We sample air over landfills, chimneys and fires for laboratories, and build our own field equipment.
We need a hexacopter that carries four air sampling canisters and fills each one where the crew chooses.

1. Volume: 60 aircraft a year. Our shop is a machining and sheet-metal shop; it cannot lay up carbon fibre.
2. Four separate samples a flight, at least 400 mL per canister. An empty canister must reach half an atmosphere within one minute. Slower samples, averaged over the flight, must also be possible.
3. Samples go to trace analysis. Nothing on the air's way may add to them or absorb from them, and moist air must not condense before it reaches the canister.
4. Canisters change by hand, without tools. The laboratory's ports take quarter-inch quick-coupling stems with 16 mm insertion.
5. Payload rating 6 kg, sampler included, on two 12 mm rails at 150 mm centres, which our other payloads already fit. Some are cameras: in flight, nothing may stand beside or below the payload. The view must be clear within 5 s of the command.
6. With sampler and canisters, hover for 0.3 h on one charge, at 1,800 W from a 44.4 V system.
7. No single battery above 100 Wh, so that crews can fly with them.
8. Take-off mass with the sampler below 17 kg.
9. For transport it must fit a 600 mm circle, 700 mm high. Parts may come off with one hex key.
10. It lands on level, hard pads. It must stand a 3 g landing, including one that touches at one end first.
11. It must hold position and heading after any one satellite receiver fails.
12. The pilot must be able to stop the motors from the handset without relying on flight software.
13. The sampler charges from our 15 V adapters (5.5 x 2.1 mm plug) and takes our RS-485 probes (four-pole M8).

---

**Energy under a 100 Wh ceiling**

Hovering for 0.3 h at 1,800 W takes 540 Wh. Five packs of 100 Wh fall short, so I use six of 22.2 V and 4.5 Ah: 6 x 99.9 = 599 Wh. Joined in three series pairs, they give 44.4 V. They sit in a ring between two hub plates, one in each gap between the arms, and slide out radially.

**Rotors sized by hover power**

I take 14.6 kg, or 143 N. Six 508 mm discs have 1.22 m² of area, so the ideal hover power is 143^1.5 / √(2 x 1.225 x 1.22), about 990 W. At an overall efficiency of 0.55 that is 1,800 W. Discs of 400 mm would need about 2,290 W, or 690 Wh, more than the packs hold. With the rotors 566.5 mm from the centre, neighbouring discs clear by 58 mm.

Each rotor gives 50 N at 5,200 rpm and 1.4 N m, so full thrust is 2.1 times the weight. Hover asks about 0.65 N m; the direct-drive motor is rated at 0.9. Its shaft runs in two 688 bearings. Neighbours turn in opposite senses, so their torques cancel.

**Arms that fold down, not round**

An arm that folded sideways through 90 degrees from a hinge at radius 160 mm would put its motor at √(160² + 406.5²) = 437 mm, or 874 mm across. So the arms fold down through 90 degrees. With the blades folded too, the aircraft is about 500 mm across.

Thrust presses the arm's root sleeve onto its bracket: 50 N x 0.4065 m = 20.3 N m. The lock on the top plate therefore only stops the arm from drooping. The arm is 28 x 1 mm aluminium tube. At the end of the sleeve it carries 50 N x 363 mm / 553 mm³ = 33 MPa.

**Legs that leave the view**

Fixed legs would stand beside the payload. These swing 66 degrees, until the skids' lowest point is 455 mm above the floor datum; the top of the sampler box is at 435.5.

A servo directly on the pivot would have to hold a landing: 220 N x 179 mm = 39 N m, against the 5 N m that its gears hold unpowered. Instead, a crank and two links drive each leg. With the leg down, the knee lies 2 degrees past centre and the crank rests on stop pins, so an upright landing load presses it shut. If the pad's friction pushes a skid inward, the links pull instead, on a lever of about 3 mm; at a friction of 0.8 that makes about 2.9 N m, or 3.4 at 17.5 kg, which the servo's self-locking worm must hold. Lifting needs under 0.6 N m at the crank, where the servo is rated at 1. The crank turns 170 degrees at 60 degrees a second, which takes 2.8 s.

**A landing on one skid end**

Half of the 3 g load is 215 N; I take 220. On one rubber cap it bends the 18 x 1.5 mm skid at the edge of its tee: 220 N x 244 mm / 296 mm³ = 181 MPa. 6061-T6 would leave a factor of only 1.5, so I use 7075-T6, which yields near 500 MPa. The 25 x 1 mm leg tube sees about 150 MPa in bending and twist at the socket's mouth; 6061-T6 yields at about 275 MPa.

The skid ends then give about 22 mm, and a canister's coupling needs 16 mm to come apart. So the leg tubes are long enough to leave 33 mm under the canisters; tubes 25 mm shorter would leave only 10.

**Drawing air without a pump**

A pump would put diaphragms and seals in the sample's path. An evacuated canister draws its own air, so each channel needs a valve but no pump. The air passes a 2 micron filter, a common manifold, then one valve, tee with pressure sensor, and steel line per canister. A flow sensor would add a plastic body to the path, so there is none.

The valve's seat is a 0.25 mm sapphire orifice. Choked, it passes about 470 mL a minute. A 490 mL canister reaches half an atmosphere in 490 x 0.5 / 470 min = 31 s. Slower samples are drawn in timed pulses, which the pressure sensor's reading spaces: 400 mL spread over 0.3 h raise the canister's pressure by about 46 mbar a minute, which a 1.6 bar sensor can follow.

Canisters, lines and fittings are 316 steel. The canisters, tubes and manifold are lined with fused silica by an outside firm. A small thermoelectric module warms the manifold.

**Canisters outside, electronics inside**

Putting the canisters in the box would make it far larger and each change slower. They hang below it from a 5 mm aluminium cross under the floor, 114 mm from the centre, on quick couplings. The box is 170 x 160 x 200 mm, of 1.5 mm sheet, and four clamps hang it on the payload rails. With 6 kg at 3 g each clamp carries about 45 N, which bends the 12 x 1.5 mm rail to 45 x 48 / 116 = 19 MPa.

**Three masts**

With two receivers a fault cannot be outvoted, so there are three. Each has its compass, on a folding mast whose top is 159 mm above the deck. Pins and a flat give all three compasses one heading.

**What sixty a year allows**

Hub plates are 2 mm 7075, laser-cut, then milled for pegs and dowels in one set-up. Brackets, sleeves, pods, sockets and hangers are milled from 6061; bells and motor bases are turned. Sheet parts are cut and bent, with press nuts where the sheet is too thin to tap. The top cover and the receivers' housings are printed in PA12.

Battery bays (360 a year) and blades (360 of each hand) repay moulds in glass-filled nylon. The bay has draft, and side cores for its latch windows. Stators, magnet rings, bearings, packs, servos, avionics, valves, sensors and couplings are bought.

**Wires across a hinge**

Two power leads and a signal lead run through each arm to a speed controller in the pod. They loop behind the hinge, and a grommet in the root grips them, so folding draws only on the loop.

The motor stop has two leads of its own from the radio to transistors on the distribution board, which cut every speed controller's gate supply. Either lead is enough; with only one, a single break would leave the stop to the flight software. The board lets the motors start only if both leads pass a test current. If both break in flight, the motors run on, and then only the flight software can stop them.

A link lost in the air leaves the motors running, so that the aircraft can fly home. On the ground the flight controller stops them.

**Order of assembly and service**

Hangers and retracts go on the bottom plate first, then the arms, left half a turn loose, and the bays. The top plate closes over them and the screws are tightened. The distribution board, 131 mm across the blades of its plugs, drops through a 134 mm hatch that the avionics tray closes.

The upper rails are pushed through the leg sockets, then the lower ones through the sampler's clamps. The sampler's cover follows; for service it lifts 21.5 mm over the gas lines and slides off, while the box hangs on its back wall and two posts.

**Check against the brief**

1. Volume, no carbon: met; the structure is aluminium.
2. Samples: four of 490 mL, half an atmosphere in 31 s, by calculation. Slow sampling is to be tested.
3. Purity: missed, and to be tested. Fluoroelastomer seals and an unlined steel filter, valves, tees and couplings remain in the path, and only the manifold is warmed, not the lines. Its gallery also carries about 2 mL of earlier air into the next sample, 0.4% of a canister.
4. Canister change: met, by hand and on the bare pad. The canisters clear the ground by 33 mm and the coupling needs 16. The stems are quarter-inch with 16 mm insertion, as the laboratory's ports require.
5. Payload: met, on two 12 mm rails at 150 mm centres. At 6 kg the aircraft weighs 16.6 kg, or about 17.5 with wiring and paint, and thrust is still 1.7 times its weight. The view clears in 2.8 s for payloads that stay below the hangers.
6. Hover: missed at 15.5 kg: 1,800 x (15.5 / 14.6)^1.5 = 1,970 W. At 14.6 kg, to be tested. It uses 540 of 599 Wh, a thin reserve.
7. Batteries: met, 99.9 Wh; the sampler's pack holds 58 Wh.
8. Mass: to be weighed. The model has 14.6 kg; wiring and paint may bring it to about 15.5 kg of the 17 allowed, which would use up the hover reserve.
9. Transport: met, about 500 mm across and 580 high, with the legs off, which one 3 mm hex key frees.
10. Landing: missed, as the knee joints may open at 17.5 kg, or when high friction pushes a skid inward. By calculation the skids and leg tubes hold without sideways drift, also at that mass, where a skid reaches about 212 MPa. In a drift, friction of 0.8 can push a skid outward; its leg tube then sees (206 N x 398 mm + 257 N x 147 mm) / 435 mm³ = 275 MPa, which is its yield. The leg pivots are to be tested. In the end-first case the skid ends give about 22 mm, or 26 at 17.5 kg, of the 33 under the canisters, so these stay clear of the pad. Crews should still land level.
11. Receivers: three fitted; to be tested.
12. Motor stop: separate circuit with two leads; to be tested, as is the stop after a link lost on the ground. The buyer has yet to say whether two broken leads may leave the stop to the software.
13. Charging jack and probe socket: met, both in the back wall.

**To be done next**

None of this is in the model that follows yet, and all of it holds up its release.

1. Stronger knee joints and leg tubes, worked out for 17.5 kg and a friction of 0.8, where the two links of a leg together pull with about 1,090 N, or press with about 2,800 N if the skid is pushed outward.
2. Rotors of 570 mm: 1,970 x 508 / 570 = 1,760 W. With blades of the same shape, 50 N would then ask 1.4 x 570 / 508 = 1.57 N m, over the motor's peak of 1.4, so a stronger motor or less thrust has to be chosen. Arms grow by 62 mm; recheck weight and folding, then hover power, as only 40 W are to spare.
3. Heating from the inlet filter to the couplings; its power, and what it costs in charge, have to be worked out. Does the buyer accept fluoroelastomer seals if blank samples are clean? The filter, valves, tees and couplings need a lining too, and the manifold a way to be flushed between samples.

design.py (build123d, millimetres) builds the pieces and their assembly, and ends with product, the parts list, where each made piece names the folder of its shop programs. Its other words: bodies: what moves as one, the first standing still; joins: how the copies of a body hold; joints: a tree, each at 0 in the pose drawn; stops: copies that meet at the end of a range; loops: pins that close a linkage; followers: pushed along until they touch; cables: drawn only; order: each copy with the way it comes from, and how far; show: about six seconds of the product at work; carries: the load of its use; yearly: how many are made in a year; spec: the ratings, loads, sizes and flows of such a product; drives: what moves each axis; tools: tool points with their payload; balances: it walks, flies, swims or balances. Part 1 of 4:

FILE: design.py
"""Folding six-rotor aircraft with a four-channel canister air sampler."""
import math

from build123d import *


# ---------------------------------------------------------------- sizes
PITCH = {2: 0.4, 2.5: 0.45, 3: 0.5, 4: 0.7, 5: 0.8, 6: 1.0}
CLEAR = {2.5: 2.9, 3: 3.4, 4: 4.5}
CLINCH_HOLE, CLINCH_HOLE_M4 = 4.2, 5.4  # shank of the M2.5 and M3 self-clinching nuts and standoffs, and of the M4 nuts
DOWEL_D, DOWEL_L, DOWEL_HOLE, PEG_D, PEG_H, PEG_TIP = 3, 8, 3.03, 2.95, 1.9, 0.5  # dowels and chamfered pegs find holes that each hub plate gets in one set-up of the mill
GLUE_GAP, LEAD_IN, SHOULDER_THREAD = 0.1, 0.3, 5
TIGHT, BEARING_FIT = 0.02, 0.01  # what a seat for a dowel, and for a bearing, is under its size

# Hub
ARM_ANGLES = range(0, 360, 60)
BAY_ANGLES = range(30, 360, 60)
PLATE_T, HUB_Z, HUB_H = 2, 518.5, 49  # HUB_Z: upper face of the bottom plate; HUB_H: room between the plates
DECK_Z = HUB_Z + HUB_H + PLATE_T
BELLY_Z = HUB_Z - PLATE_T
PLATE_CORNER = [(144, 36, 4), (164, 27, 3), (164, 16.5, 1)]
TOP_NOTCH, BOTTOM_NOTCH = 156.5, 152
BRACKET_TOP_SCREWS = [(143, -17), (143, 17)]
BRACKET_FOOT_SCREWS = [(136, -17), (136, 17)]
BRACKET_GUIDE_PEGS, BRACKET_THRUST_PEGS = ([(x + step, y) for x, y in BRACKET_TOP_SCREWS] for step in (-6.5, 6.5))
PEG_SLOT = 3.8  # length of the thrust pegs' slots, which lie across the arm: they take its thrust and leave its place to the bottom plate
BRACKET_FOOT_PEGS = [(x + 10, y) for x, y in BRACKET_FOOT_SCREWS]
STATION_SCREWS, STATION_ANGLES = [(111, -13.5), (111, 13.5), (126, 0)], (0, 60, 180)  # threads for further equipment, at the arms that have no mast
LEAD_CLIP_R, LEAD_CLIP, LEAD_CLIP_WALL = 74, (10, 10.5, 4.5), 0.7  # holds an arm's leads up, clear of the packs
HATCH_D = 134  # the distribution board and the arms' plugs are reached through it
GROMMET_D, GROMMET_LIP, GROMMET_WALL = 18, 2, 1.5

# Battery bays and packs
BAY_IN, BAY_OUT, BAY_W, BAY_BORE_W, BAY_WALL, BAY_RIB, BAY_DRAFT = 86, 174, 83.4, 78, 2.5, 2, 0.6
BAY_EAR_W, BAY_GRID_FROM = 104, 128
BAY_SCREWS, BAY_PEGS = [(133, -44), (133, 44)], [(125, -17), (125, 17)]
BAY_WAIST = 162.6  # the tunnel is narrowest here, where the guides end
BAY_PAD_AT, BAY_PAD = (153, 31), 11
CATCH_X, CATCH_L = 171, 7  # a window in each side wall, behind the flange
LATCH_ROOT, LATCH_T, LATCH_W, LATCH_SLIT, LATCH_ROOM = 148, 1.5, 9, 1.25, 1.5  # the pack's two sprung arms
LATCH_BITE, LATCH_PLAY = 0.8, 0.2
GUIDE_LEVELS, GUIDE_H, GUIDE_Y, GUIDE_PLAY = (10, 24), 2, 37, 0.15  # heights over the pack's underside
PACK_NOSE, PACK_SHOULDER, PACK_FACE, PACK_W, PACK_H = 58, 76, 197, 77.2, 39.5  # room for 120 x 68 x 37 of cells, 330 Wh a litre, and their board in the head
PACK_NECK, PACK_HEAD_W, PACK_HEAD_H = BAY_OUT + 0.5, 94, 45
GRIP_L, GRIP_H, GRIP_RIBS, GRIP_TRAVEL = 16, 26, 6, 2.5  # squeezed from both sides, the ribbed grips free the pack
LATCH_Z = sum(GUIDE_LEVELS) / 2
PACK_Z, PACK_RUNNER = HUB_Z + BAY_RIB + BAY_WALL, 33
BOARD_T = 1.6
BUS_APOTHEM, BUS_POST_R, BUS_POST_H = 56, 56, 12  # distribution board
BUS_Z = BELLY_Z + BUS_POST_H
PLUG_R, PLUG, PLUG_GAP, BLADE_Y = 51, (12, 24, 12), 0.5, 7
CONTACTS, CONTACT_L, CONTACT_H = ((-BLADE_Y, 1), (0, 5), (BLADE_Y, 1)), 7.5, 7  # y and width: two power blades, and a tongue with three data contacts
POWER_PINS, DATA_PINS = (-3.3, 1.7), (-3.3, -0.8, 1.7)  # along each blade and along the tongue
BUS_OUTLET_R, BUS_SIGNAL_R, BUS_WAY_D, BUS_AUX, BUS_LINK, BUS_STOP = 40, 30, 18, (17, 0), (-17, 0), (13, -12)
PAIR = 2.5  # half the pitch of a pair of power leads, as on an XT30 plug
PLUG_HOLE, DATA_HOLE, WIRE_HOLE = 3, 1, 2.15  # plated holes

# Arms
ROTOR_R, ARM_Z = 566.5, 554.5
HINGE_R, HINGE_Z, ARM_FOLD = 160, 526.5, 90
ARM_RISE = ARM_Z - HINGE_Z
ARM_D, TUBE_WALL, SLEEVE_D = 28, 1, 31
ARM_FROM, ARM_TO = 162, 527
ROOT_FACE, ROOT_END, ROOT_HEEL, ROOT_LUG, ROOT_WAY_D = -3, 43.5, 7, 6.5, 18  # from the hinge pin
LIP_W, LIP_T, LIP_TOP, LIP_CROWN = 6, 4.5, 573.5, 10
ARM_RIVETS = [178, 193.5, 497, 515]  # one from each side, so that nothing crosses the leads' way
RIVET_D, RIVET_HOLE, RIVET_L, RIVET_GRIP = 3.2, 3.3, 7, 2.7  # ISO 15973 closed-end blind rivets, as set
CROSS_PIN_D, POWER_LEAD_D = 3, 3
BRACKET_BACK, BRACKET_W, FORK_W, BRACKET_EAR = -30.5, 42, 33.2, 8
HINGE_D, HINGE_BUSH_D, HINGE_BUSH_L, HINGE_FLANGE = 6, 8, 6, 1
LOCK_R, LOCK_TURN, LOCK_W, LOCK_NOSE, LOCK_H = 141, 90, 12, 26, 15.5
LOCK_PIN_D, LOCK_PIVOT_D, LOCK_PLAY, LOCK_SHOULDER, LOCK_HEAD_D = 3, 5, 0.03, 10, 8.5
LOCK_THROW, LOCK_GRIP = 3, 0.04  # how far the hook is off centre, and how tight it is when shut
LOCK_LEVELS, LOCK_POCKET = (0.7, 1.5, 4), 5.5  # over its boss: the hook's tip, the underside and the groove's roof
DETENT_R, DETENT_HOLE, DETENT_LEAD = 10.5, 3.2, 2.5  # the shut hole lies some degrees on: the ball pushes the lock tight wherever it wedges within 0.15 of its size
DETENT_D, DETENT_L, DETENT_BALL, DETENT_TRAVEL, DETENT_GAP = 5, 8, 4, 1.1, 0.3
DETENT_RISE = math.sqrt(DETENT_BALL**2 - (DETENT_HOLE - 2 * DETENT_R * math.radians(DETENT_LEAD))**2) / 2  # of the ball's centre over the plate
CLIP_T, CLIP_GROOVE, HINGE_GRIP = 0.7, 0.8, BRACKET_W + 0.25  # DIN 6799 clips
LOCK_PIN = (LOCK_R - (LOCK_W + LOCK_PIN_D) / 2, (LOCK_W + LOCK_PIN_D) / 2)
WAVE_T = 0.5

# Motor pods and motors; heights from the top of the pod
POD_Z = ARM_Z + SLEEVE_D / 2
POD_D, POD_H, POD_WALL, POD_DECK, POD_SLEEVE = 73, 25, 1.5, 2.5, 79
POD_SCREW_R, POD_SCREW_ANGLES = 30.5, (0, 120, 240)
POD_COVER_D, POD_COVER_H, POD_COVER_FLOOR, POD_COVER_RIM, POD_PORT_D, POD_PORT_Z = POD_D - 2 * POD_WALL - 0.2, 4.5, 1.5, 28, 14, -11
DRAIN_R, DRAIN_D = 24, 2
ESC_D, ESC_Z = 69, POD_COVER_H - POD_H  # speed controller
ESC_POWER, ESC_SIGNAL = -22, (-13, -14)
ESC_PHASES = [(x, 22) for x in (-9, 0, 9)]
HEAT_PAD_D, HEAT_PAD_T, HEAT_GAP = 30, 1, 0.8
MOTOR_SCREW_R, MOTOR_SCREW_ANGLES = 15, (45, 135, 225, 315)
LEAD_HOLE, LEAD_HOLE_D = (0, 24.5), 9
PHASE_D, PHASE_R, PHASE_ANGLES = 2, 2, (210, 90, 330)  # the three leads in their seal
BASE_D, BASE_T, BASE_HUB_D, BASE_HUB_H, PILOT_D, PILOT_H = 66, 2.3, 38, 5.5, 20, 2
BEARING_D, BEARING_BORE, BEARING_W, BEARING_WAY, TOWER_H = 16, 8, 5, 13.5, 21.5  # 688-2Z with C3 clearance
SPACER_BORE, SPACER_END_D, SPACER_D, SPACER_L = 8.2, 10.5, 12.9, TOWER_H + PILOT_H - 2 * BEARING_W
STATOR_D, STATOR_H, STATOR_Z, STATOR_SLOTS, POLES = 60, 10, 8.5, 24, 28
BELL_D, BELL_Z, BELL_TOP, BELL_CONE, RING_D, RING_H, RING_Z = 68, 3, 27, 30, 66, 12, 7.5
BELL_HUB, BELL_WEB = TOWER_H + 1.3, 2
BELL_VENTS, VENT_R, VENT_W, VENT_SPAN = 6, 25.5, 6, 26
SHAFT_HEAD_D, SHAFT_HEAD_H, SHAFT_SHIM, SHAFT_GROOVE_D = 10, 1.5, 0.5, 6
SHAFT_GROOVE = -PILOT_H - SHAFT_SHIM - CLIP_T  # the flank that carries the thrust

# Propellers
PROP_R, PROP_ANGLE, BLADE_PIVOT, HUB_SCREW = 254, 88, 21.5, 8
PROP_PLATE_L, PROP_PLATE_W, PROP_PLATE_T, PROP_HUB_H, PROP_CAP_T = 62, 20, 2.5, 7.5, 2
PROP_BOSS_W, PROP_POST_D, THRUST_T = 10, 6, 0.5
BLADE_ROOT_W, BLADE_ROOT_T, BLADE_NECK, BLADE_BLEND, BLADE_STATIONS, PROP_PITCH = 16, 4, 14, 50, 4, 178
BLADE_EDGES = ((14.5, -24), (8.5, -10))  # leading and trailing edge at the widest place and at the tip
BLADE_CAMBER = 0.045  # hollow of the underside over the chord; about 50 N at 5200 rpm and 1.4 N m
BLADE_PROFILE = ((0, 0), (0.1, 0.62), (0.3, 1), (0.65, 0.66), (1, 0))  # share of the chord, share of the height
BLADE_Z = BELL_CONE + PROP_PLATE_T + THRUST_T + BLADE_ROOT_T / 2
BLADE_FOLD = 180 - math.degrees(math.asin((BLADE_ROOT_W + PROP_BOSS_W) / 2 / (BLADE_PIVOT - HUB_SCREW)))

# Top cover and avionics
COVER_BASE = [(44, -88), (99, -31), (99, 33), (44, 90)]
COVER_TOP = [(33, -48), (61, -20), (61, 45), (40, 66)]
COVER_SKIRT, COVER_H, COVER_WALL, COVER_NOSE = 5, 28, 1.8, 141
COVER_SCREWS = [(-88, 8), (88, 8), (-50, -68), (50, -68)]
COVER_SEAT, COVER_PLATE = 2.5, (32, 3.6, 0.5)  # under the screws; the type plate's recess in the skirt
COVER_NOTCHES = [(71, -59), (-71, -59), (-71, 61)]
TRAY = [(32, -71, 4), (68, -44, 4), (78, -24, 4), (78, 32, 4), (68, 46, 4), (40, 71, 4)]  # carries the avionics and shuts the hatch
TRAY_WINDOW, TRAY_SCREWS, TRAY_Z = (56, 26), [(x, y) for y in (-40, 42) for x in (-62, 62)], DECK_Z + PLATE_T
CONTROLLER_AT, CONTROLLER = (0, -38), (64, 42, 15)
IMU_AT, IMU, IMU_PITCH, IMU_SCREWS = (0, 42), (26.5, 34, 20), 29, 70
PMU_AT, PMU = (59, 4), (34, 51, 13.5)
LEG_UNIT_AT, LEG_UNIT = (-58, 0), (30, 42, 12)
RADIO_AT, RADIO = (0, 72), (68, 48, 21)
LAMP_AT, LAMP = (0, -84), (27, 27, 8)
WHIPS, WHIP_FOOT_D = [(-110, 72), (110, -72)], 18  # outside opposite corners of the sampler, so that one is in sight from every side

# Masts; heights from the top plate
MASTS = [(61, -96, 0), (-61, -96, 180), (-56, 97, 180)]  # x, y and the way each folds; folded, it lies between the top cover and the nose of an open arm lock
FOOT_L, FOOT_W, FOOT_T, FOOT_SCREW, FORK_H, MAST_PIVOT, MAST_FOLD = 29, 12, 3, 10.5, 17, 11.5, 90
STEM_D, STEM_TONGUE, STEM_FLATS, STEM_TOP, STEM_SPIGOT, STEM_PITCH = 8, 5, 20, 30, 14, 1
MAST_PIN_D, COLLAR_D, COLLAR_H, COLLAR_TURNS = 3, 11, 16, 4  # turns that free the mast
ROD_D, ROD_WALL, ROD_TOP = 6, 1, 146
GNSS_D, GNSS_Z, GNSS_H, GNSS_FLOOR, GNSS_SOCKET = 64, 146, 13, 2, 7
MODULE_D, MODULE_FLAT, GNSS_PORT = 48, 22, 7  # the flat faces the tail and the cable's hole the nose
ROD_PIN_D, ROD_PINS = 1.5, (STEM_TOP + STEM_SPIGOT / 2, GNSS_Z - GNSS_SOCKET / 2)  # they set the compass's heading

# Rails
RAIL_D, RAIL_WALL, RAIL_L = 12, 1.5, 252
RAIL_GRIP_D = RAIL_D + 0.1  # an open clamp lets the drawn tube slide through
PAYLOAD_RAIL, LEG_RAIL = (75, 465), (96, 506.5)  # x and z
HANGER_Y, HANGER_T, HANGER_SCREW = 120, 8, 63.5
HANGER_PINCH, SLIT_W = 10.5, 1.6
LUG, LUG_TIP = 5.5, 14.5  # half the width of a clamp's lug, and how far it reaches from the rail
BAR_H, BAR_T, BAR_RISE = 7, 6, 10.5
RAIL_CLAMP_Y, RAIL_CLAMP_SCREWS, RAIL_CLAMP_PINCH = 68, (-9, 0.5), 11

# Legs; the socket's sizes run from its pivot, x outward and z up the leg
LEG_SPLAY, LEG_LIFT, LEG_OFFSET, LEG_L, LEG_D = 21, 66, -9, 523, 25  # they leave 33 mm under the canisters
LEG_SEAT_D = LEG_D + 0.1
SOCKET_W, SOCKET_TOP, SOCKET_BAND, SOCKET_END, SOCKET_FLOOR, SOCKET_LUG = 30, -69, -103, -113, -73, -30
EYE_D, EYE_BORE, SOCKET_WEB, SOCKET_PINCH, SOCKET_SAW = 19, 14, 4, (-26, -108), (-42, -116, 63)
SOCKET_CROSS_CUT = (LEG_OFFSET - SOCKET_SAW[2] / 2, 0, SOCKET_BAND)  # frees the band over half its round
LINK_PIN = (-24.5, -85)
KEY_Z, KEY_W = SOCKET_FLOOR - 3, CROSS_PIN_D + 0.2  # a cross pin in a notch of the tube keeps the skid in line
BEAM_Y, BEAM_T, BEAM_LOW, RAIL_SEAT_D = 29.5, 6, 495, RAIL_D + 0.2  # two beams tie the retracts together across the hub
BEAM_SCREWS, BEAM_DOWEL, BEAM_WAY_Z = (45, 84), 112, (BEAM_LOW + BELLY_Z) / 2
SERVO_AXIS, SERVO, SERVO_NOSE, SERVO_HEX = (153, 490.5), (43, 24, 26), 9, 5
SERVO_MOTOR_D, SERVO_MOTOR_L = 18, 16  # its motor lies across the output, on the worm's shaft
SERVO_SCREWS = [(x, z) for x in (-30, -10) for z in (-8, 8)]
CRANK_L, CRANK_W, CRANK_T, CRANK_Y, CRANK_HUB_D, OVER_CENTRE = 44, 11, 4, 21.5, 10, 2
CRANK_BUSH_D, CRANK_STOP_D, CRANK_STOP_AT, CRANK_HUB_H = 12, 5, 19, BEAM_Y + BEAM_T - CRANK_Y - 1
LINK_W, LINK_T, LINK_Y, LINK_PIN_D, LINK_SHOULDER = 12, 4.8, 16, 5, 6
KNEE_D, KNEE_SPIGOT_D, KNEE_SPIGOT_L, KNEE_THREAD, KNEE_WASHER = 8, 6, CRANK_T - 0.3, 8.5, 0.8
TEE_D, TEE_H, TEE_FLOOR, TEE_RING, TEE_PINCH, TEE_SAW = 29, 41, 12, 24, (20, 35.5), (33, 45, 50)
TEE_PINS = [(-6, 21), (-6, 30)]
SKID_D, SKID_WALL, SKID_L, CAP_D, CAP_GRIP, CAP_END = 18, 1.5, 532, 30, 19, 7
COLLAR_LUG, COLLAR_PINCH = 4.8, -18.3
COLLAR_AT, HOOK_D, HOOK_X, HOOK_FROM, HOOK_TO, HOOK_TIP, HOOK_BEND = -274, 2, 22, 9.5, 38, 14, 3

# Sampler box
BOX_W, BOX_D, BOX_H, BOX_Z, SHEET, BEND_R = 170, 160, 200, 235.5, 1.5, 1.5
SLOTS, SLOT_PITCH, SLOT_W, SLOT_FROM, SLOT_TO = 7, 20, 10, 50, 153
FLOOR_FLANGE, LID_FLANGE = 30, 18
BOX_GAP, COVER_HOLE = 0.4, 4  # play on each side and round the screws, for the scatter of the bends and the paint
SIDE_FLANGE_END = 42  # the floor's side flanges stop short of the back wall's bend
LOW_SCREW_Z, LID_SCREW_Z, FRONT_SCREW_X, SIDE_SCREW_Y = 12, 189, 60, 55
LINE_Z, LINE_D, LINE_WALL, LINE_BEND, LINE_HOLE = 258.5, 1.6, 0.2, 5, 4
SHELF_DROP, COVER_LIFT = 20, 21.5  # the shelf's last move, which seats the gas lines, and the lift that takes the cover over them
TAB_W, TAB_T, TAB_TO, TAB_SCREWS = 30, 5, 139, (55, 69)
TAB_WAIST, TAB_TAPER = 20, (45, 65)  # under the floor the four tabs run together as a cross
PILLARS = [(x, y) for x in (-70, 70) for y in (-66, 66)]
PILLAR_AF, SHELF_Z, SHELF_T, SHELF = 8, 379.5, 2, (152, 142)
LID_POSTS = [(-64, -40), (64, -40)]  # the box hangs on these and on its back wall while the cover is off
SHELF_PORT = (-62, 8)
SWITCH_AT, ANTENNA_AT, PORT_AT, JACK_AT = (-46, 168), (55, 166), (55, 105), (-55, 105)  # x and height on the back wall
LOGGER_AT, LOGGER, LOGGER_POSTS, LOGGER_POST_H = (0, -36), (108, 62), (100, 54), 10
VALVE_SOCKETS = [(x, 25) for x in (-39, -30, -21, -12)]  # on the board
GAUGE_SOCKETS = [(x, 0) for x in (-46, -37, -28, -19)]
COOLER_SOCKET, PROBE_SOCKET, CELL_SOCKET, SWITCH_SOCKET, AERIAL_SOCKET = (-3, 25), (2, 8), (24, 25), (12, 25), (47, -19)
XH_PITCH = 2.5  # JST XH plugs: two ways for the pack and three for the main switch, so that they can't be swapped
CELLS_AT, CELLS, STRAP_W, STRAP_LIP, STRAP_SCREWS = (0, 38), (70, 56, 37), 20, 14, 96
CELL_PAD = 2  # 3 mm foam, squeezed by the strap

# Gas path
CHANNELS, CHANNEL_Y = (-42, -14, 14, 42), -55
MANIFOLD, MANIFOLD_SCREWS, GALLERY_D, GALLERY_Z, PORT_M = (110, 20, 30), (-28, 28), 5, 10, 6
MANIFOLD_Z = SHELF_Z - MANIFOLD[2]
VALVE_H, VALVE_D, VALVE_SEAT, VALVE_STROKE, PASSAGE_D = 46, 22, 36, 0.8, 2
ORIFICE_D, ORIFICE_L = 0.25, 0.5  # choked, it passes 470 mL a minute into any canister under 0.5 bar; slower samples are drawn in timed pulses
FITTING_H, FITTING_W, FITTING_GRIP, GAUGE_DROP, GAUGE_D, GAUGE_L, GAUGE_M = 17, 14, 7, 6.5, 12, 20, 5  # a tee with a pressure sensor under each valve
VALVE_Z = MANIFOLD_Z  # the valves screw straight into the manifold
FITTING_Z = VALVE_Z - VALVE_H
LINE_TOP = FITTING_Z - FITTING_H + FITTING_GRIP
INLET_X, INLET_Z, INLET_D, INLET_WALL, INLET_HOLE, INLET_NUT, FILTER_L = -35, MANIFOLD_Z + GALLERY_Z, 3.175, 0.5, 6.5, 12, 22  # eighth-inch tube through the back wall
INLET_FROM, INLET_TO = CHANNEL_Y + MANIFOLD[1] / 2 + INLET_NUT - FITTING_GRIP, BOX_D / 2 + 35
COOLER, COOLER_Z, COOLER_SEAT = (20, 20, 3.5), 17.5, 0.6  # its warm face holds the manifold above the dew point
SINK, SINK_BASE, SINK_FINS, SINK_SCREWS = (54, 22, 15), 4, (-26, -20, -9, -3, 3, 9, 20, 26), 29
CAN_R, CAN_D, CAN_H, CAN_TOP, CAN_CORNER = 114, 72, 130, 163.5, 10
CAN_WALL, CAN_CUP_T, CAN_LID_T = 0.8, 1, 2  # light for flight; the flat ends are thicker than the tube between them
CAN_CUP_H = 16  # the spun bottom and the lid are welded to a tube and polished over
CAN_ANGLES = (180, 270, 90, 0)  # in the order of the channels
NECK_D, NECK_WALL, NECK_TOP = 6.35, 1.2, 182.5  # quarter-inch tube end for a compression stem
COUPLING_M, COUPLING_TOP, COUPLING_WASHER, LINE_SEAT = 10, 8, 2, 2
COUPLING_MOUTH, COUPLING_STROKE, COUPLING_SLEEVE, COUPLING_RELEASE = 29, 16, 19, 3  # how deep the stem goes in; the release sleeve and its travel

Z, X, Y = (0, 0, 1), (1, 0, 0), (0, 1, 0)
DOWN, LEFT, FRONT = (0, 0, -1), (-1, 0, 0), (0, -1, 0)
STAND = (Align.CENTER, Align.CENTER, Align.MIN)
HANG = (Align.CENTER, Align.CENTER, Align.MAX)


# ---------------------------------------------------------------- geometry
def polar(r, angle):
    return r * math.cos(math.radians(angle)), r * math.sin(math.radians(angle))


def turned(point, angle):
    c, s = polar(1, angle)
    return (point[0] * c - point[1] * s, point[0] * s + point[1] * c, *point[2:])


def around(points, angles):
    return [turned(p, a) for a in angles for p in points]


def both_sides(half):
    """An outline from its right half."""
    return [*half, *[(-p[0], *p[1:]) for p in reversed(half)]]


def rounded_path(corners, closed):
    """Lines through corners, each (point, radius), joined by arcs."""
    edges, ends = [], []
    for k, (p, r) in enumerate(corners):
        if not r:
            ends.append((p, p))
            continue
        a, b = (corners[k - 1][0] - p).normalized(), (corners[(k + 1) % len(corners)][0] - p).normalized()
        half = math.acos(a.dot(b)) / 2
        ends.append((p + a * (r / math.tan(half)), p + b * (r / math.tan(half))))
        edges.append(Edge.make_three_point_arc(ends[-1][0], p + (a + b).normalized() * (r / math.sin(half) - r), ends[-1][1]))
    edges += [Edge.make_line(a[1], b[0]) for a, b in zip(ends, ends[1:] + ends[:closed]) if (a[1] - b[0]).length > 1e-6]
    return Wire(edges)


def outline(*corners):
    """A face in XY from corners (x, y) or (x, y, radius)."""
    face = Face(rounded_path([(Vector(c[0], c[1]), c[2] if len(c) > 2 else 0) for c in corners], True))
    return face if face.normal_at().Z > 0 else -face


def lathe(*profile):
    """A body of revolution about Z from corners (r, z) or (r, z, radius)."""
    revolve(Plane.XZ * outline(*profile), Axis.Z)


def drill(at, along, d, depth):
    add(Solid.make_cylinder(d / 2, depth, Plane(at, z_dir=along)), mode=Mode.SUBTRACT)


def seat(at, along, d, depth, through=False):
    """A bore with a lead-in at its mouth, and at its far end if it runs through."""
    drill(at, along, d, depth)
    for mouth, way in [(Vector(at), Vector(along)), (Vector(at) + Vector(along) * depth, -Vector(along))][:1 + through]:
        add(Solid.make_cone(d / 2 + LEAD_IN, d / 2, LEAD_IN, Plane(mouth, z_dir=way)), mode=Mode.SUBTRACT)


def tap(at, along, m, depth):
    """A blind thread with its tapping hole running on."""
    drill(at, along, m, depth)
    drill(at, along, m - PITCH[m], depth + 4 * PITCH[m])


def block(x, y, z, mode=Mode.ADD):
    """A box between the bounds x, y and z."""
    add(Solid.make_box(x[1] - x[0], y[1] - y[0], z[1] - z[0], Plane((x[0], y[0], z[0]))), mode=mode)


def span(width, middle=0):
    return middle - width / 2, middle + width / 2


def hexagon(af, z, height, mode=Mode.ADD):
    extrude(Plane.XY.offset(z) * outline(*[polar(af / math.sqrt(3), a) for a in range(0, 360, 60)]), height, mode=mode)


def on_leg(point):
    """Where a point of the right leg lies, as x and z."""
    x, z = turned(point, LEG_SPLAY)
    return LEG_RAIL[0] + x, LEG_RAIL[1] + z


def bearing_to(a, b):
    return math.degrees(math.atan2(b[1] - a[1], b[0] - a[0]))


# The knee lies 1.5 mm past dead centre, five times what the pins' play lets it wander, so that landing loads press the crank on its stop pin.
# A skid that is pushed inward pulls the links on a lever of only 3 mm: 2.9 N m at a friction of 0.8, or 3.4 at 17.5 kg, which the servo's self-locking worm holds with the power off.
LINK_FOOT = on_leg(LINK_PIN)
CRANK_ANGLE = bearing_to(SERVO_AXIS, LINK_FOOT) - OVER_CENTRE
KNEE = tuple(s + d for s, d in zip(SERVO_AXIS, polar(CRANK_L, CRANK_ANGLE)))
LINK_L, LINK_ANGLE = math.dist(KNEE, LINK_FOOT), bearing_to(LINK_FOOT, KNEE)
CRANK_STOP = tuple(s + d for s, d in zip(SERVO_AXIS, turned((CRANK_STOP_AT, -(CRANK_W + CRANK_STOP_D) / 2), CRANK_ANGLE)))


def crank_travel(lift):
    """How far the crank turns to raise the leg by lift."""
    foot = on_leg(turned(LINK_PIN, lift))
    reach = math.dist(SERVO_AXIS, foot)
    opening = math.degrees(math.acos((CRANK_L**2 + reach**2 - LINK_L**2) / (2 * CRANK_L * reach)))
    return round((bearing_to(SERVO_AXIS, foot) + opening - CRANK_ANGLE) % 360)


def mast_screws():
    return [(x + side * FOOT_SCREW, y) for x, y, _ in MASTS for side in (-1, 1)]


def imu_screws():
    return [(IMU_AT[0] + x, IMU_AT[1]) for x in span(IMU_SCREWS)]


def four_corners(xs, y):
    return [(sx * x, sy * y) for sx in (1, -1) for sy in (-1, 1) for x in xs]


def hanger_screws():
    return four_corners([HANGER_SCREW], HANGER_Y)


def beam_screws():
    return four_corners(BEAM_SCREWS, BEAM_Y + BEAM_T / 2)


def belly_dowels():
    return four_corners([PAYLOAD_RAIL[0]], HANGER_Y) + four_corners([BEAM_DOWEL], BEAM_Y + BEAM_T / 2)


def detent_holes():
    return [(LOCK_R + x, y) for x, y in (polar(DETENT_R, -DETENT_LEAD), polar(DETENT_R, LOCK_TURN))]


def plug_pins():
    """x, y and the board's hole for each pin of a battery plug."""
    return [(x, y, PLUG_HOLE) for y in (-BLADE_Y, BLADE_Y) for x in POWER_PINS] + [(x, 0, DATA_HOLE) for x in DATA_PINS]


def bus_posts():
    return [polar(BUS_POST_R, a) for a in ARM_ANGLES]


def logger_posts():
    return [(x, y) for x in span(LOGGER_POSTS[0]) for y in span(LOGGER_POSTS[1])]


# ---------------------------------------------------------------- hub
def hub_plate(notch, holes):
    corner = [*PLATE_CORNER, (notch, PLATE_CORNER[-1][1], 1.6)]
    with BuildPart() as plate:
        extrude(outline(*around([(x, -y, r) for x, y, r in corner] + corner[::-1], ARM_ANGLES)), PLATE_T)
        with BuildSketch():
            for d, places in holes:
                with Locations(*places):
                    Circle(d / 2)
        extrude(amount=PLATE_T, mode=Mode.SUBTRACT)
    return plate.part


def thrust_pegs():
    """Place and heading of each thrust peg. The first stands in a round hole, which clocks the top plate; the others in slots."""
    return [(turned(peg, angle), angle) for angle in ARM_ANGLES for peg in BRACKET_THRUST_PEGS]


def make_top_plate():
    (datum, _), *others = thrust_pegs()
    blank = hub_plate(TOP_NOTCH, [
        (HATCH_D, [(0, 0)]),
        (CLEAR[3], around(BRACKET_TOP_SCREWS + BRACKET_GUIDE_PEGS, ARM_ANGLES) + around(BAY_SCREWS, BAY_ANGLES) + mast_screws()),
        (CLINCH_HOLE, COVER_SCREWS + TRAY_SCREWS + around(STATION_SCREWS, STATION_ANGLES)),
        (DETENT_HOLE, around(detent_holes(), ARM_ANGLES)),
        (LOCK_PIVOT_D + 0.4, around([(LOCK_R, 0)], ARM_ANGLES)),
        (LOCK_PIN_D + 0.4, around([LOCK_PIN], ARM_ANGLES))])
    with BuildPart() as plate:
        add(blank)
        seat((*datum, 0), Z, DOWEL_HOLE, PLATE_T)
        for grow, depth, taper in ((0, PLATE_T, 0), (2 * LEAD_IN, LEAD_IN, 45)):  # the slots and their lead-ins
            with BuildSketch():
                with Locations(*[Location(at, angle + 90) for at, angle in others]):
                    SlotOverall(PEG_SLOT + grow, DOWEL_HOLE + grow)
            extrude(amount=depth, taper=taper, mode=Mode.SUBTRACT)
    return plate.part


def make_bottom_plate():
    blank = hub_plate(BOTTOM_NOTCH, [
        (GROMMET_D, [(0, 0)]),
        (CLEAR[3], around(BRACKET_FOOT_SCREWS, ARM_ANGLES) + around(BAY_PEGS, BAY_ANGLES)),
        (CLINCH_HOLE, bus_posts() + beam_screws()),
        (CLINCH_HOLE_M4, hanger_screws())])
    with BuildPart() as plate:
        add(blank)
        for x, y in around(BRACKET_FOOT_PEGS, ARM_ANGLES) + belly_dowels():
            seat((x, y, PLATE_T), DOWN, DOWEL_HOLE, PLATE_T)
    return plate.part


def make_lead_clip():
    length, width, height = LEAD_CLIP
    with BuildPart() as clip:
        Box(length, width, height, align=HANG)
        block(span(length), (-width, width / 2 - LEAD_CLIP_WALL), (LEAD_CLIP_WALL - height, -LEAD_CLIP_WALL), Mode.SUBTRACT)
    return clip.part


def bay_bore(end):
    """The pack's tunnel from its waist to one end, widening by the draft."""
    waist = Plane((BAY_WAIST, 0, HUB_H / 2), x_dir=Y, z_dir=X)
    width, height, opening = BAY_BORE_W, HUB_H - 2 * (BAY_RIB + BAY_WALL), 2 * abs(end - BAY_WAIST) * math.tan(math.radians(BAY_DRAFT))
    return Solid.make_loft([waist * Face.make_rect(width, height).outer_wire(), waist.offset(end - BAY_WAIST) * Face.make_rect(width + opening, height + opening).outer_wire()], True)


def bay_catch(side):
    """The way of the side core that forms a window for one of the pack's hooks."""
    width = LATCH_W + 2 * LATCH_SLIT
    return Solid.make_box(CATCH_L, BAY_EAR_W, width, Plane((CATCH_X - CATCH_L, side * (BAY_EAR_W + PACK_W) / 2 - BAY_EAR_W / 2, BAY_RIB + BAY_WALL + LATCH_Z - width / 2)))


def make_battery_bay():
    half, ear, roof, under = BAY_W / 2, BAY_EAR_W / 2, HUB_H - BAY_RIB, HUB_H - BAY_RIB - BAY_WALL
    mirrored = lambda plan: outline(*[(x, -y) for x, y in plan], *plan[::-1])
    with BuildPart() as bay:
        # tunnel and front flange taper downward; the ears are open underneath
        walls = mirrored([(BAY_IN - 1, half), (BAY_OUT - BAY_WALL, half), (BAY_OUT - BAY_WALL, ear), (BAY_OUT + 1, ear)])
        extrude(Plane.XY.offset(roof) * walls, BAY_RIB - roof, taper=BAY_DRAFT)
        extrude(Plane.XY.offset(under) * mirrored([(BAY_GRID_FROM, half), (148, half), (158, ear), (BAY_OUT, ear)]), HUB_H - under)
        block((BAY_GRID_FROM, BAY_OUT), span(BAY_W - 1), (0, BAY_RIB))
        block((BAY_IN, BAY_GRID_FROM), span(2), (0, HUB_H))  # spine that bears on both plates
        block((BAY_IN, BAY_OUT), span(BAY_EAR_W), (0, HUB_H), Mode.INTERSECT)
        for z in (0, roof):  # rib grid with a plain field in the middle
            with BuildSketch(Plane.XY.offset(z)):
                with Locations((BAY_GRID_FROM + 8, 0)):
                    with GridLocations(0, 13.2, 1, 6):
                        Rectangle(13.6, 12)
                with Locations((158.5, -26), (158.5, 26)):
                    with GridLocations(7.4, 14, 4, 2):
                        Rectangle(6.2, 12.8)
                with Locations((158.5, 0)):
                    Rectangle(21, 22)
                with Locations((165.9, -45.5), (165.9, 45.5)):
                    with GridLocations(7.4, 0, 2, 1):
                        Rectangle(6.2, 9.6)
            extrude(amount=BAY_RIB, mode=Mode.SUBTRACT)
        for x, y in BAY_SCREWS:
            add(Solid.make_cone(2.8, 3, 11, Plane((x, y, roof - 11))))
            add(Solid.make_cylinder(3, BAY_RIB, Plane((x, y, roof))))
            drill((x, y, HUB_H), DOWN, 2.3, 10.5)
        for x, y in BAY_PEGS:
            add(Solid.make_cone(1.5, 1.6, PLATE_T + BAY_RIB, Plane((x, y, -PLATE_T))))
        add([bay_bore(BAY_IN), bay_bore(BAY_OUT)], mode=Mode.SUBTRACT)
        for y in (-PACK_RUNNER, PACK_RUNNER):  # runners keep the pack level with its plug
            block((BAY_IN, BAY_WAIST), span(2, y), (BAY_RIB + 1, BAY_RIB + BAY_WALL))
        for side in (-1, 1):  # guides lead the pack onto its plug and their ends stop it; off mid-height, they refuse it upside down
            for z in GUIDE_LEVELS:
                block((BAY_IN, BAY_WAIST), sorted((side * GUIDE_Y, side * (half - 1))), span(GUIDE_H, BAY_RIB + BAY_WALL + z))
        with BuildSketch(Plane.XY.offset(BAY_RIB)):  # cooling windows
            with Locations((107, 0)):
                with GridLocations(0, 34, 1, 2):
                    RectangleRounded(30, 24, 4)
        extrude(amount=roof - BAY_RIB, mode=Mode.SUBTRACT)
        block(span(BAY_PAD, BAY_PAD_AT[0]), span(BAY_PAD, BAY_PAD_AT[1]), (roof, HUB_H))
        add([bay_catch(side) for side in (-1, 1)], mode=Mode.SUBTRACT)
    return bay.part


def make_flight_battery():
    half, head, middle = PACK_W / 2, PACK_HEAD_W / 2, PACK_H / 2
    step, hook, grip = CATCH_X - LATCH_PLAY, BAY_BORE_W / 2 + LATCH_BITE, (PACK_NECK + PACK_FACE) / 2
    nose = half - (PACK_SHOULDER - PACK_NOSE) * math.tan(math.radians(30))
    contacts = Plane.XY.offset(BUS_Z + BOARD_T + PLUG[2] / 2 - PACK_Z)
    with BuildPart() as pack:
        extrude(outline((PACK_NOSE, -nose), (PACK_SHOULDER, -half), (PACK_NECK, -half), (PACK_NECK, half), (PACK_SHOULDER, half), (PACK_NOSE, nose)), PACK_H)
        with BuildSketch(Plane.YZ.offset(PACK_NECK)):
            with Locations((0, middle)):
                RectangleRounded(PACK_HEAD_W, PACK_HEAD_H, 3)
        extrude(amount=PACK_FACE - PACK_NECK)
        chamfer(pack.edges().group_by(Axis.X)[-1], 1.5)
        for y, width in CONTACTS:  # funnels lead to sprung contacts, which grip each blade from both sides and float 0.5 each way
            side = [(PACK_NOSE + x, width / 2 + gap) for x, gap in ((0, 1.5), (1, 0.5), (3.5, 0), (5, 0), (6, 0.5), (CONTACT_L + 0.5, 0.5))]
            extrude(contacts * outline(*[(x, y - w) for x, w in side], *[(x, y + w) for x, w in side[::-1]]), CONTACT_H / 2 + 1, both=True, mode=Mode.SUBTRACT)
        for side in (-1, 1):
            across = lambda inner, outer: sorted((side * inner, side * outer))
            for z in GUIDE_LEVELS:  # grooves for the bay's guides
                block((PACK_NOSE, BAY_WAIST), across(GUIDE_Y - GUIDE_PLAY, half), span(GUIDE_H + 0.5, z), Mode.SUBTRACT)
            # latch: a sprung arm in the side wall, with a hook for the bay's window and a ribbed grip at its free end
            block((LATCH_ROOT, grip), across(half - LATCH_T - LATCH_ROOM, head), span(LATCH_W + 2 * LATCH_SLIT, LATCH_Z), Mode.SUBTRACT)
            block(span(GRIP_L + 1, grip), across(half - LATCH_T - GRIP_TRAVEL, head), span(GRIP_H + 1, middle), Mode.SUBTRACT)
            arm = [(LATCH_ROOT, half - LATCH_T), (grip, half - LATCH_T), (grip, half), (step, half), (step, hook), (step - 1.5, hook), (step - 6, half), (LATCH_ROOT, half)]
            extrude(Plane.XY.offset(LATCH_Z) * outline(*[(x, side * y) for x, y in arm]), LATCH_W / 2, both=True)
            block(span(GRIP_L, grip), across(half - LATCH_T, head), span(GRIP_H, middle))
            with Locations((grip, side * head, middle)):
                with GridLocations(GRIP_L / GRIP_RIBS, 0, GRIP_RIBS, 1):
                    Box(1.3, 3, GRIP_H)
        for y, d in ((-38, 8), (21, 15)):  # status lamp and power button
            drill((PACK_FACE, y, middle), LEFT, d, 0.8)
        for y in range(-27, 1, 9):  # charge lamps
            block((PACK_FACE - 0.6, PACK_FACE), span(1.6, y), span(10, middle), Mode.SUBTRACT)
    return pack.part


def make_battery_plug():
    face = PACK_NOSE - PLUG_R - PLUG_GAP
    with BuildPart() as plug:  # the seated pack stays clear of its face
        block((face - PLUG[0], face), span(PLUG[1]), (0, PLUG[2]))
        for y, width in CONTACTS:
            side = [(face, width / 2), (face + CONTACT_L - 1.5, width / 2), (face + CONTACT_L, width / 2 - 0.3)]
            extrude(Plane.XY.offset(PLUG[2] / 2) * outline(*[(x, y - w) for x, w in side], *[(x, y + w) for x, w in side[::-1]]), CONTACT_H / 2, both=True)
        for x, y, hole in plug_pins():
            add(Solid.make_cylinder(hole / 2 - 0.1, BOARD_T + 1, Plane((x, y, 0), z_dir=DOWN)))
    return plug.part


def make_distribution_board():
    with BuildPart() as board:
        extrude(outline(*[polar(BUS_APOTHEM / math.cos(math.radians(30)), a) for a in ARM_ANGLES]), BOARD_T)
        for x, y in bus_posts():
            drill((x, y, 0), Z, 3.2, BOARD_T)
        for x, y, hole in around([(PLUG_R + x, y, hole) for x, y, hole in plug_pins()], BAY_ANGLES):
            drill((x, y, 0), Z, hole, BOARD_T)
        drill((0, 0, 0), Z, BUS_WAY_D, BOARD_T)
    return board.part


def cover_hull(inset):
    """The faceted body of the top cover, smaller all round by inset."""
    base = outline(*both_sides(COVER_BASE)).outer_wire()
    base = base.offset_2d(-inset, Kind.INTERSECTION) if inset else base
    drop = 1.1 * inset
    crown = Solid.make_loft([Pos(0, 0, COVER_SKIRT - drop / 3) * base, Pos(0, 0, COVER_H - drop) * outline(*both_sides(COVER_TOP)).outer_wire()], True)
    rows = [(COVER_TOP[-1][1] - 6, 46, 32, COVER_H - 0.6), (COVER_TOP[-1][1] + 2, 44, 31, COVER_H - 0.6), (COVER_NOSE - inset, 27, 22, 8.5)]
    nose = Solid.make_loft([(Plane.XZ.offset(-y) * outline(*both_sides([(low - inset, 0), (low - inset, COVER_SKIRT - 1 - drop / 3), (high - inset / 2, z - drop)]))).outer_wire()
                            for y, low, high, z in rows], True)
    return Solid.extrude(Face(base), (0, 0, COVER_SKIRT - drop / 3)) + crown + nose


def make_top_cover():
    with BuildPart() as cover:
        add(cover_hull(0))
        add(cover_hull(COVER_WALL), mode=Mode.SUBTRACT)
        with Locations(*COVER_SCREWS):
            Cylinder(4.2, 14, align=STAND)
        for x, y in COVER_SCREWS:
            drill((x, y, 0), Z, CLEAR[2.5], COVER_SEAT)
            drill((x, y, COVER_SEAT), Z, 5.6, COVER_H)
        with BuildSketch(Plane.XY.offset(COVER_SKIRT)):  # vent
            with Locations((0, -68)):
                with GridLocations(5.6, 0, 7, 1):
                    SlotOverall(26, 2.6, rotation=90)
        extrude(amount=COVER_H, mode=Mode.SUBTRACT)
        block(span(COVER_PLATE[0]), span(2 * COVER_PLATE[2], COVER_BASE[0][1]), span(COVER_PLATE[1], COVER_SKIRT / 2), Mode.SUBTRACT)
        for x, y in COVER_NOTCHES:  # ways for the receivers' cables
            with Locations(Location((x, y, 0), (0, 0, 45 if x * y > 0 else -45))):
                Box(10, 6, 4, align=STAND, mode=Mode.SUBTRACT)
    return cover.part


def make_avionics_tray():
    with BuildPart() as tray:
        with BuildSketch():
            add(outline(*both_sides(TRAY)))
            SlotOverall(*TRAY_WINDOW, mode=Mode.SUBTRACT)
            for d, places in ((CLEAR[2.5], TRAY_SCREWS), (CLINCH_HOLE, imu_screws())):
                with Locations(*places):
                    Circle(d / 2, mode=Mode.SUBTRACT)
        extrude(amount=PLATE_T)
    return tray.part

def make_tray_grommet():
    with BuildPart() as grommet:
        for grow, half, mode in ((GROMMET_LIP, PLATE_T / 2 + GROMMET_WALL, Mode.ADD), (-GROMMET_WALL, PLATE_T / 2 + GROMMET_WALL, Mode.SUBTRACT)):
            with BuildSketch(Plane.XY.offset(PLATE_T / 2)):
                SlotOverall(*[side + 2 * grow for side in TRAY_WINDOW])
            extrude(amount=half, both=True, mode=mode)
        with BuildSketch():  # groove for the sheet
            Rectangle(*[2 * side for side in TRAY_WINDOW])
            SlotOverall(*TRAY_WINDOW, mode=Mode.SUBTRACT)
        extrude(amount=PLATE_T, mode=Mode.SUBTRACT)
    return grommet.part


def cased_unit(size, ports=()):
    """A boxed module, with a recess for its keyed sockets on each side that ports names."""
    with BuildPart() as unit:
        with BuildSketch():
            RectangleRounded(size[0], size[1], 3)
        extrude(amount=size[2])
        chamfer(unit.edges().group_by(Axis.Z)[-1], 1)
        for side in ports:
            block(*[span(4, side[i] * size[i] / 2) if side[i] else span(size[i] - 10) for i in (0, 1)], span(size[2] - 5, size[2] / 2), Mode.SUBTRACT)
    return unit.part


def make_flight_controller():
    return cased_unit(CONTROLLER, (Y, X, LEFT))


def make_inertial_unit():
    return cased_unit(IMU, [FRONT])


def make_power_module():
    return cased_unit(PMU, [LEFT])


def make_leg_controller():
    return cased_unit(LEG_UNIT, [X])


def make_radio():
    return cased_unit(RADIO, (FRONT, X, LEFT))


def make_status_lamp():
    return cased_unit(LAMP)


def make_radio_antenna():
    with BuildPart() as whip:
        lathe((0, 0), (WHIP_FOOT_D / 2, 0), (WHIP_FOOT_D / 2, 2), (4, 5), (3, 48, 2.5), (0, 48))
    return whip.part


def make_sensor_bracket():
    front, lip = IMU[1] / 2 + BEND_R + SHEET, 9
    with BuildPart() as bracket:
        section = outline((-IMU[1] / 2, 0), (front, 0, BEND_R + SHEET), (front, lip), (front - SHEET, lip), (front - SHEET, SHEET, BEND_R), (-IMU[1] / 2, SHEET))
        extrude(Plane.YZ * section, IMU_SCREWS / 2 + 5, both=True)
        for x in span(IMU_SCREWS):
            drill((x, 0, 0), Z, CLEAR[2.5], SHEET)
    return bracket.part


# ---------------------------------------------------------------- arms
def make_arm_bracket():
    low, high = HUB_Z - HINGE_Z, HUB_Z + HUB_H - HINGE_Z
    with BuildPart() as bracket:
        side = outline((BRACKET_BACK, low), (BRACKET_EAR, low, BRACKET_EAR), (BRACKET_EAR, 6, 8), (ROOT_FACE, 30, 8), (ROOT_FACE, high), (BRACKET_BACK, high))
        extrude(Plane.XZ * side, BRACKET_W / 2, both=True)
        block((ROOT_FACE, BRACKET_EAR), span(FORK_W), (low, high), Mode.SUBTRACT)
        # room for the sleeve's lugs; its lower edge stops the folded arm
        extrude(Plane.YZ.offset(-ROOT_HEEL) * outline(*both_sides([(FORK_W / 2, low), (FORK_W / 2, high - 6, 4.2)])), 5, mode=Mode.SUBTRACT)
        extrude(Plane.YZ * outline(*both_sides([(13, low + 5, 4.2), (13, high - 6, 4.2)])), BRACKET_BACK, mode=Mode.SUBTRACT)  # cable window
        notch = outline((BRACKET_BACK, -10), (-14, -10, 4.2), (-14, 10, 4.2), (BRACKET_BACK, 10))  # clears the hangers' nuts
        extrude(Plane.XY.offset(low) * notch, 6, mode=Mode.SUBTRACT)
        with BuildSketch(Plane.XZ):
            with Locations((-17.5, 16.5)):
                with GridLocations(10, 12.5, 2, 2):
                    RectangleRounded(7.5, 10, 2.6)
        extrude(amount=BRACKET_W, both=True, mode=Mode.SUBTRACT)
        seat((0, -BRACKET_W / 2, 0), Y, HINGE_D, BRACKET_W, True)
        for r, y in BRACKET_TOP_SCREWS:
            tap((r - HINGE_R, y, high), DOWN, 3, 7)
        for r, y in BRACKET_FOOT_SCREWS:
            tap((r - HINGE_R, y, low), Z, 3, 7)
        for pegs, z, along in ((BRACKET_GUIDE_PEGS + BRACKET_THRUST_PEGS, high, Z), (BRACKET_FOOT_PEGS, low, DOWN)):  # they carry the thrust's moment into the plates
            for r, y in pegs:
                root = Plane((r - HINGE_R, y, z), z_dir=along)
                add(Solid.make_cylinder(PEG_D / 2, PEG_H - PEG_TIP, root))
                add(Solid.make_cone(PEG_D / 2, PEG_D / 2 - PEG_TIP, PEG_TIP, root.offset(PEG_H - PEG_TIP)))
        drill((LOCK_R - HINGE_R, 0, high), DOWN, 4, 6)
        drill((LOCK_PIN[0] - HINGE_R, LOCK_PIN[1], high), DOWN, LOCK_PIN_D - TIGHT, 6)
    return bracket.part


def make_root_sleeve():
    r, top = SLEEVE_D / 2, LIP_TOP - HINGE_Z
    with BuildPart() as sleeve:
        extrude(Plane.YZ.offset(-ROOT_LUG) * outline(*both_sides([(r, -ROOT_HEEL), (r, ARM_RISE + r, r)])), ROOT_END + ROOT_LUG)
        block((ROOT_FACE, ROOT_FACE + LIP_T), span(LIP_W), (ARM_RISE, top))  # lip for the lock
        with BuildSketch(Plane.XY.offset(ARM_RISE + r + 0.1)):  # crowned, so that the hook bears on no corner
            with Locations((ROOT_FACE + LIP_T, 0)):
                Rectangle(LIP_T, LIP_W)
            with Locations((ROOT_FACE + LIP_T - LIP_CROWN, 0)):
                Circle(LIP_CROWN, mode=Mode.SUBTRACT)
        extrude(amount=top - ARM_RISE, mode=Mode.SUBTRACT)
        with BuildSketch(Plane.XZ):
            with BuildLine():
                Polyline((0, -ROOT_LUG), (3, -ROOT_HEEL), (9, -ROOT_HEEL))
                ThreePointArc((9, -ROOT_HEEL), (22, 4), (ROOT_END, 10.5))
                Polyline((ROOT_END, 10.5), (ROOT_END, top), (ROOT_FACE, top), (ROOT_FACE, 14))
                TangentArc((ROOT_FACE, 14), (-ROOT_LUG, 5), tangent=(0, -1))
                Line((-ROOT_LUG, 5), (-ROOT_LUG, 0))
                CenterArc((0, 0), ROOT_LUG, 180, 90)
            make_face()
        extrude(amount=r, both=True, mode=Mode.INTERSECT)
        gap = r - HINGE_BUSH_L
        extrude(Plane.YZ.offset(-ROOT_LUG) * outline(*both_sides([(gap, -ROOT_HEEL), (gap, 10.5, 4.2)])), ROOT_END + ROOT_LUG, mode=Mode.SUBTRACT)
        seat((ROOT_END, 0, ARM_RISE), LEFT, ARM_D + GLUE_GAP, HINGE_R + ROOT_END - ARM_FROM)
        seat((ROOT_FACE, 0, ARM_RISE), X, ROOT_WAY_D, 10)  # cable way
        seat((0, -r, 0), Y, HINGE_BUSH_D, SLEEVE_D, True)
        for at in ARM_RIVETS[:2]:
            drill((at - HINGE_R, -r, ARM_RISE), Y, RIVET_HOLE, SLEEVE_D)
    return sleeve.part


def make_hinge_pin():
    r, groove = HINGE_D / 2 - 0.015, HINGE_GRIP
    with BuildPart() as pin:
        lathe((0, 1.5), (4.1, 1.5), (4.5, 1.1), (4.5, 0), (r, 0), (r, -groove), (2, -groove), (2, -groove - CLIP_GROOVE), (r, -groove - CLIP_GROOVE),
              (r, -groove - 1.9), (r - 0.5, -groove - 2.4), (0, -groove - 2.4))
    return pin.part


def make_hinge_bush():
    return flanged_bush(HINGE_D + 0.03, HINGE_BUSH_D + 0.05, HINGE_BUSH_L - 1, 12, HINGE_FLANGE)


def lock_section():
    return outline(*both_sides([(10, 0), (10, 7), (LOCK_W / 2, 11, 3.2), (5.2, LOCK_H, 1)]))


def make_arm_lock():
    half, (tip, under, roof) = LOCK_W / 2, LOCK_LEVELS
    lip_in = HINGE_R + ROOT_FACE - LOCK_R
    hook = math.hypot(lip_in + LIP_T - LIP_CROWN, LOCK_THROW) + LIP_CROWN - LOCK_GRIP
    side = [(-9.5, 4.4, 1), (-2, half, 10), (10, half, 10), (19, 10, 6), (LOCK_NOSE, 10)]  # the tapered tail can go ten degrees past shut, for scatter and wear
    with BuildPart() as lock:  # hook, pivot and plunger's seat are cut in one set-up, to 0.05
        extrude(outline(*[(x, -y, *r) for x, y, *r in side], *side[::-1]), LOCK_H)
        Cylinder(LOCK_NOSE, LOCK_H, align=STAND, mode=Mode.INTERSECT)
        extrude(Plane.YZ * lock_section(), LOCK_NOSE, both=True, mode=Mode.INTERSECT)
        # underside: a boss on the wave washer, room over the screw heads and a groove for the lip
        revolve(Plane.XZ * outline((5.1, 0), (5.1, under), (lip_in - 0.6, under), (lip_in - 0.6, roof), (lip_in + 3, roof), (lip_in + 3, 0)), Axis.Z, mode=Mode.SUBTRACT)
        # the hook is a self-locking eccentric: it takes the lip with 1.5 mm to spare and draws 0.05 a degree until it wedges the arm on its stop
        cam = Plane.XZ.offset(LOCK_THROW) * outline((lip_in + 1.3, 0), (lip_in + 1.3, roof), (hook, roof), (hook, tip), (30, tip), (30, 0))
        revolve(cam, Axis((0, -LOCK_THROW, 0), Z), mode=Mode.SUBTRACT)
        extrude(outline(polar(hook - 1, -18), polar(hook + 0.5, -18), polar(hook + 3.5, -32), polar(hook - 1, -32)), roof, mode=Mode.SUBTRACT)  # lead-in
        drill((0, 0, 0), Z, LOCK_PIVOT_D + LOCK_PLAY, LOCK_H)
        drill((0, 0, LOCK_SHOULDER - PLATE_T - WAVE_T), Z, LOCK_HEAD_D, LOCK_H)
        drill((DETENT_R, 0, DETENT_GAP - WAVE_T), Z, DETENT_D + 2 * GLUE_GAP, DETENT_L)  # the plunger is bonded in, and its spring bears on the floor
        with BuildSketch(Plane.XY.offset(LOCK_H)):
            with Locations((9.75, 0), (19.25, 0)):
                RectangleRounded(8, 6, 1.3)
            with Locations((-6.9, 0)):
                RectangleRounded(3, 5, 1.3)
        extrude(amount=-LOCK_POCKET, mode=Mode.SUBTRACT)
    return lock.part


def make_detent_body():
    r, out = DETENT_BALL / 2, DETENT_BALL / 2 - DETENT_TRAVEL
    with BuildPart() as body:  # its rim is closed over the ball
        lathe((math.sqrt(r**2 - out**2), 0), (DETENT_D / 2, 0), (DETENT_D / 2, DETENT_L - LEAD_IN), (DETENT_D / 2 - LEAD_IN, DETENT_L), (0, DETENT_L),
              (0, DETENT_BALL), (r + 0.03, DETENT_BALL), (r + 0.03, out / 2))
    return body.part


def make_detent_ball():
    with BuildPart() as ball:
        Sphere(DETENT_BALL / 2)
    return ball.part


def tube(d, wall, length, holes=()):
    """A tube along Z; each hole (x, z, d) runs across it along Y."""
    with BuildPart() as piece:
        Cylinder(d / 2, length, align=STAND)
        Cylinder(d / 2 - wall, length, align=STAND, mode=Mode.SUBTRACT)
        for x, z, size in holes:
            drill((x, -d, z), Y, size, 2 * d)
    return piece.part


def make_arm_tube():
    return tube(ARM_D, TUBE_WALL, ARM_TO - ARM_FROM, [(0, at - ARM_FROM, RIVET_HOLE) for at in ARM_RIVETS])


def make_arm_rivet():
    r, tail = RIVET_HOLE / 2, RIVET_D / 2 + 0.6
    with BuildPart() as rivet:  # its closed, round tail keeps the mandrel in and the leads whole
        lathe((1, 1.1), (1.8, 1), (3, 0.3), (3, 0), (r, 0), (r, -RIVET_GRIP), (tail, -RIVET_GRIP), (tail, -RIVET_GRIP - 1), (RIVET_D / 2, -RIVET_GRIP - 2),
              (RIVET_D / 2, -RIVET_L, 1.2), (0, -RIVET_L), (0, -RIVET_GRIP), (1, -RIVET_GRIP))
    return rivet.part


def make_root_bush():
    length = ARM_FROM - HINGE_R - ROOT_FACE - LEAD_IN
    with BuildPart() as bush:  # grips the three leads, so that a fold draws on the loop in the hub and never on what lies in the tube
        Cylinder(ROOT_WAY_D / 2 + 2, 1.5, align=STAND)
        Cylinder(ROOT_WAY_D / 2, length, align=HANG)
        with BuildSketch():
            SlotCenterToCenter(2 * PAIR, POWER_LEAD_D)
        extrude(amount=length, both=True, mode=Mode.SUBTRACT)
    return bush.part


def pod_screws():
    return [polar(POD_SCREW_R, a) for a in POD_SCREW_ANGLES]


def motor_screws():
    return [polar(MOTOR_SCREW_R, a) for a in MOTOR_SCREW_ANGLES]


def make_motor_pod():
    r, room, axis, ledge = POD_D / 2, POD_D / 2 - POD_WALL, -SLEEVE_D / 2, ESC_Z + BOARD_T
    with BuildPart() as pod:
        with BuildSketch() as plan:
            Circle(r)
            with Locations((-r / 2 - 0.5, 0)):
                Rectangle(r + 1, SLEEVE_D)
            fillet([v for v in plan.vertices() if v.X > -r and abs(abs(v.Y) - SLEEVE_D / 2) < 1e-3], 4.2)
        extrude(amount=-POD_H)
        add(Solid.make_cylinder(SLEEVE_D / 2, POD_SLEEVE - r - 1, Plane((-r - 1, 0, axis), z_dir=LEFT)))
        seat((0, 0, -POD_H), Z, 2 * room, POD_H + ledge)  # room for the cover and the board
        with BuildSketch(Plane.XY.offset(-POD_DECK)) as hollow:
            Circle(room)
            with PolarLocations(POD_SCREW_R + 4, len(POD_SCREW_ANGLES), POD_SCREW_ANGLES[0]):
                SlotCenterToCenter(8, 7, mode=Mode.SUBTRACT)
            fillet([v for v in hollow.vertices() if abs(math.hypot(v.X, v.Y) - room) < 1e-3], 3.2)
        extrude(amount=ledge + POD_DECK, mode=Mode.SUBTRACT)
        seat((-POD_SLEEVE, 0, axis), X, ARM_D + GLUE_GAP, POD_SLEEVE + ARM_TO - ROTOR_R)
        drill((-r + 5, 0, POD_PORT_Z), LEFT, POD_PORT_D, 12)
        seat((0, 0, 0), DOWN, PILOT_D, POD_DECK)
        drill((*LEAD_HOLE, 0), DOWN, LEAD_HOLE_D, POD_DECK)
        for x, y in motor_screws():
            drill((x, y, 0), DOWN, CLEAR[3], POD_DECK)
        for x, y in pod_screws():
            tap((x, y, ledge), Z, 2.5, 7)
        for at in ARM_RIVETS[2:]:
            drill((at - ROTOR_R, -SLEEVE_D / 2, axis), Y, RIVET_HOLE, SLEEVE_D)
    return pod.part
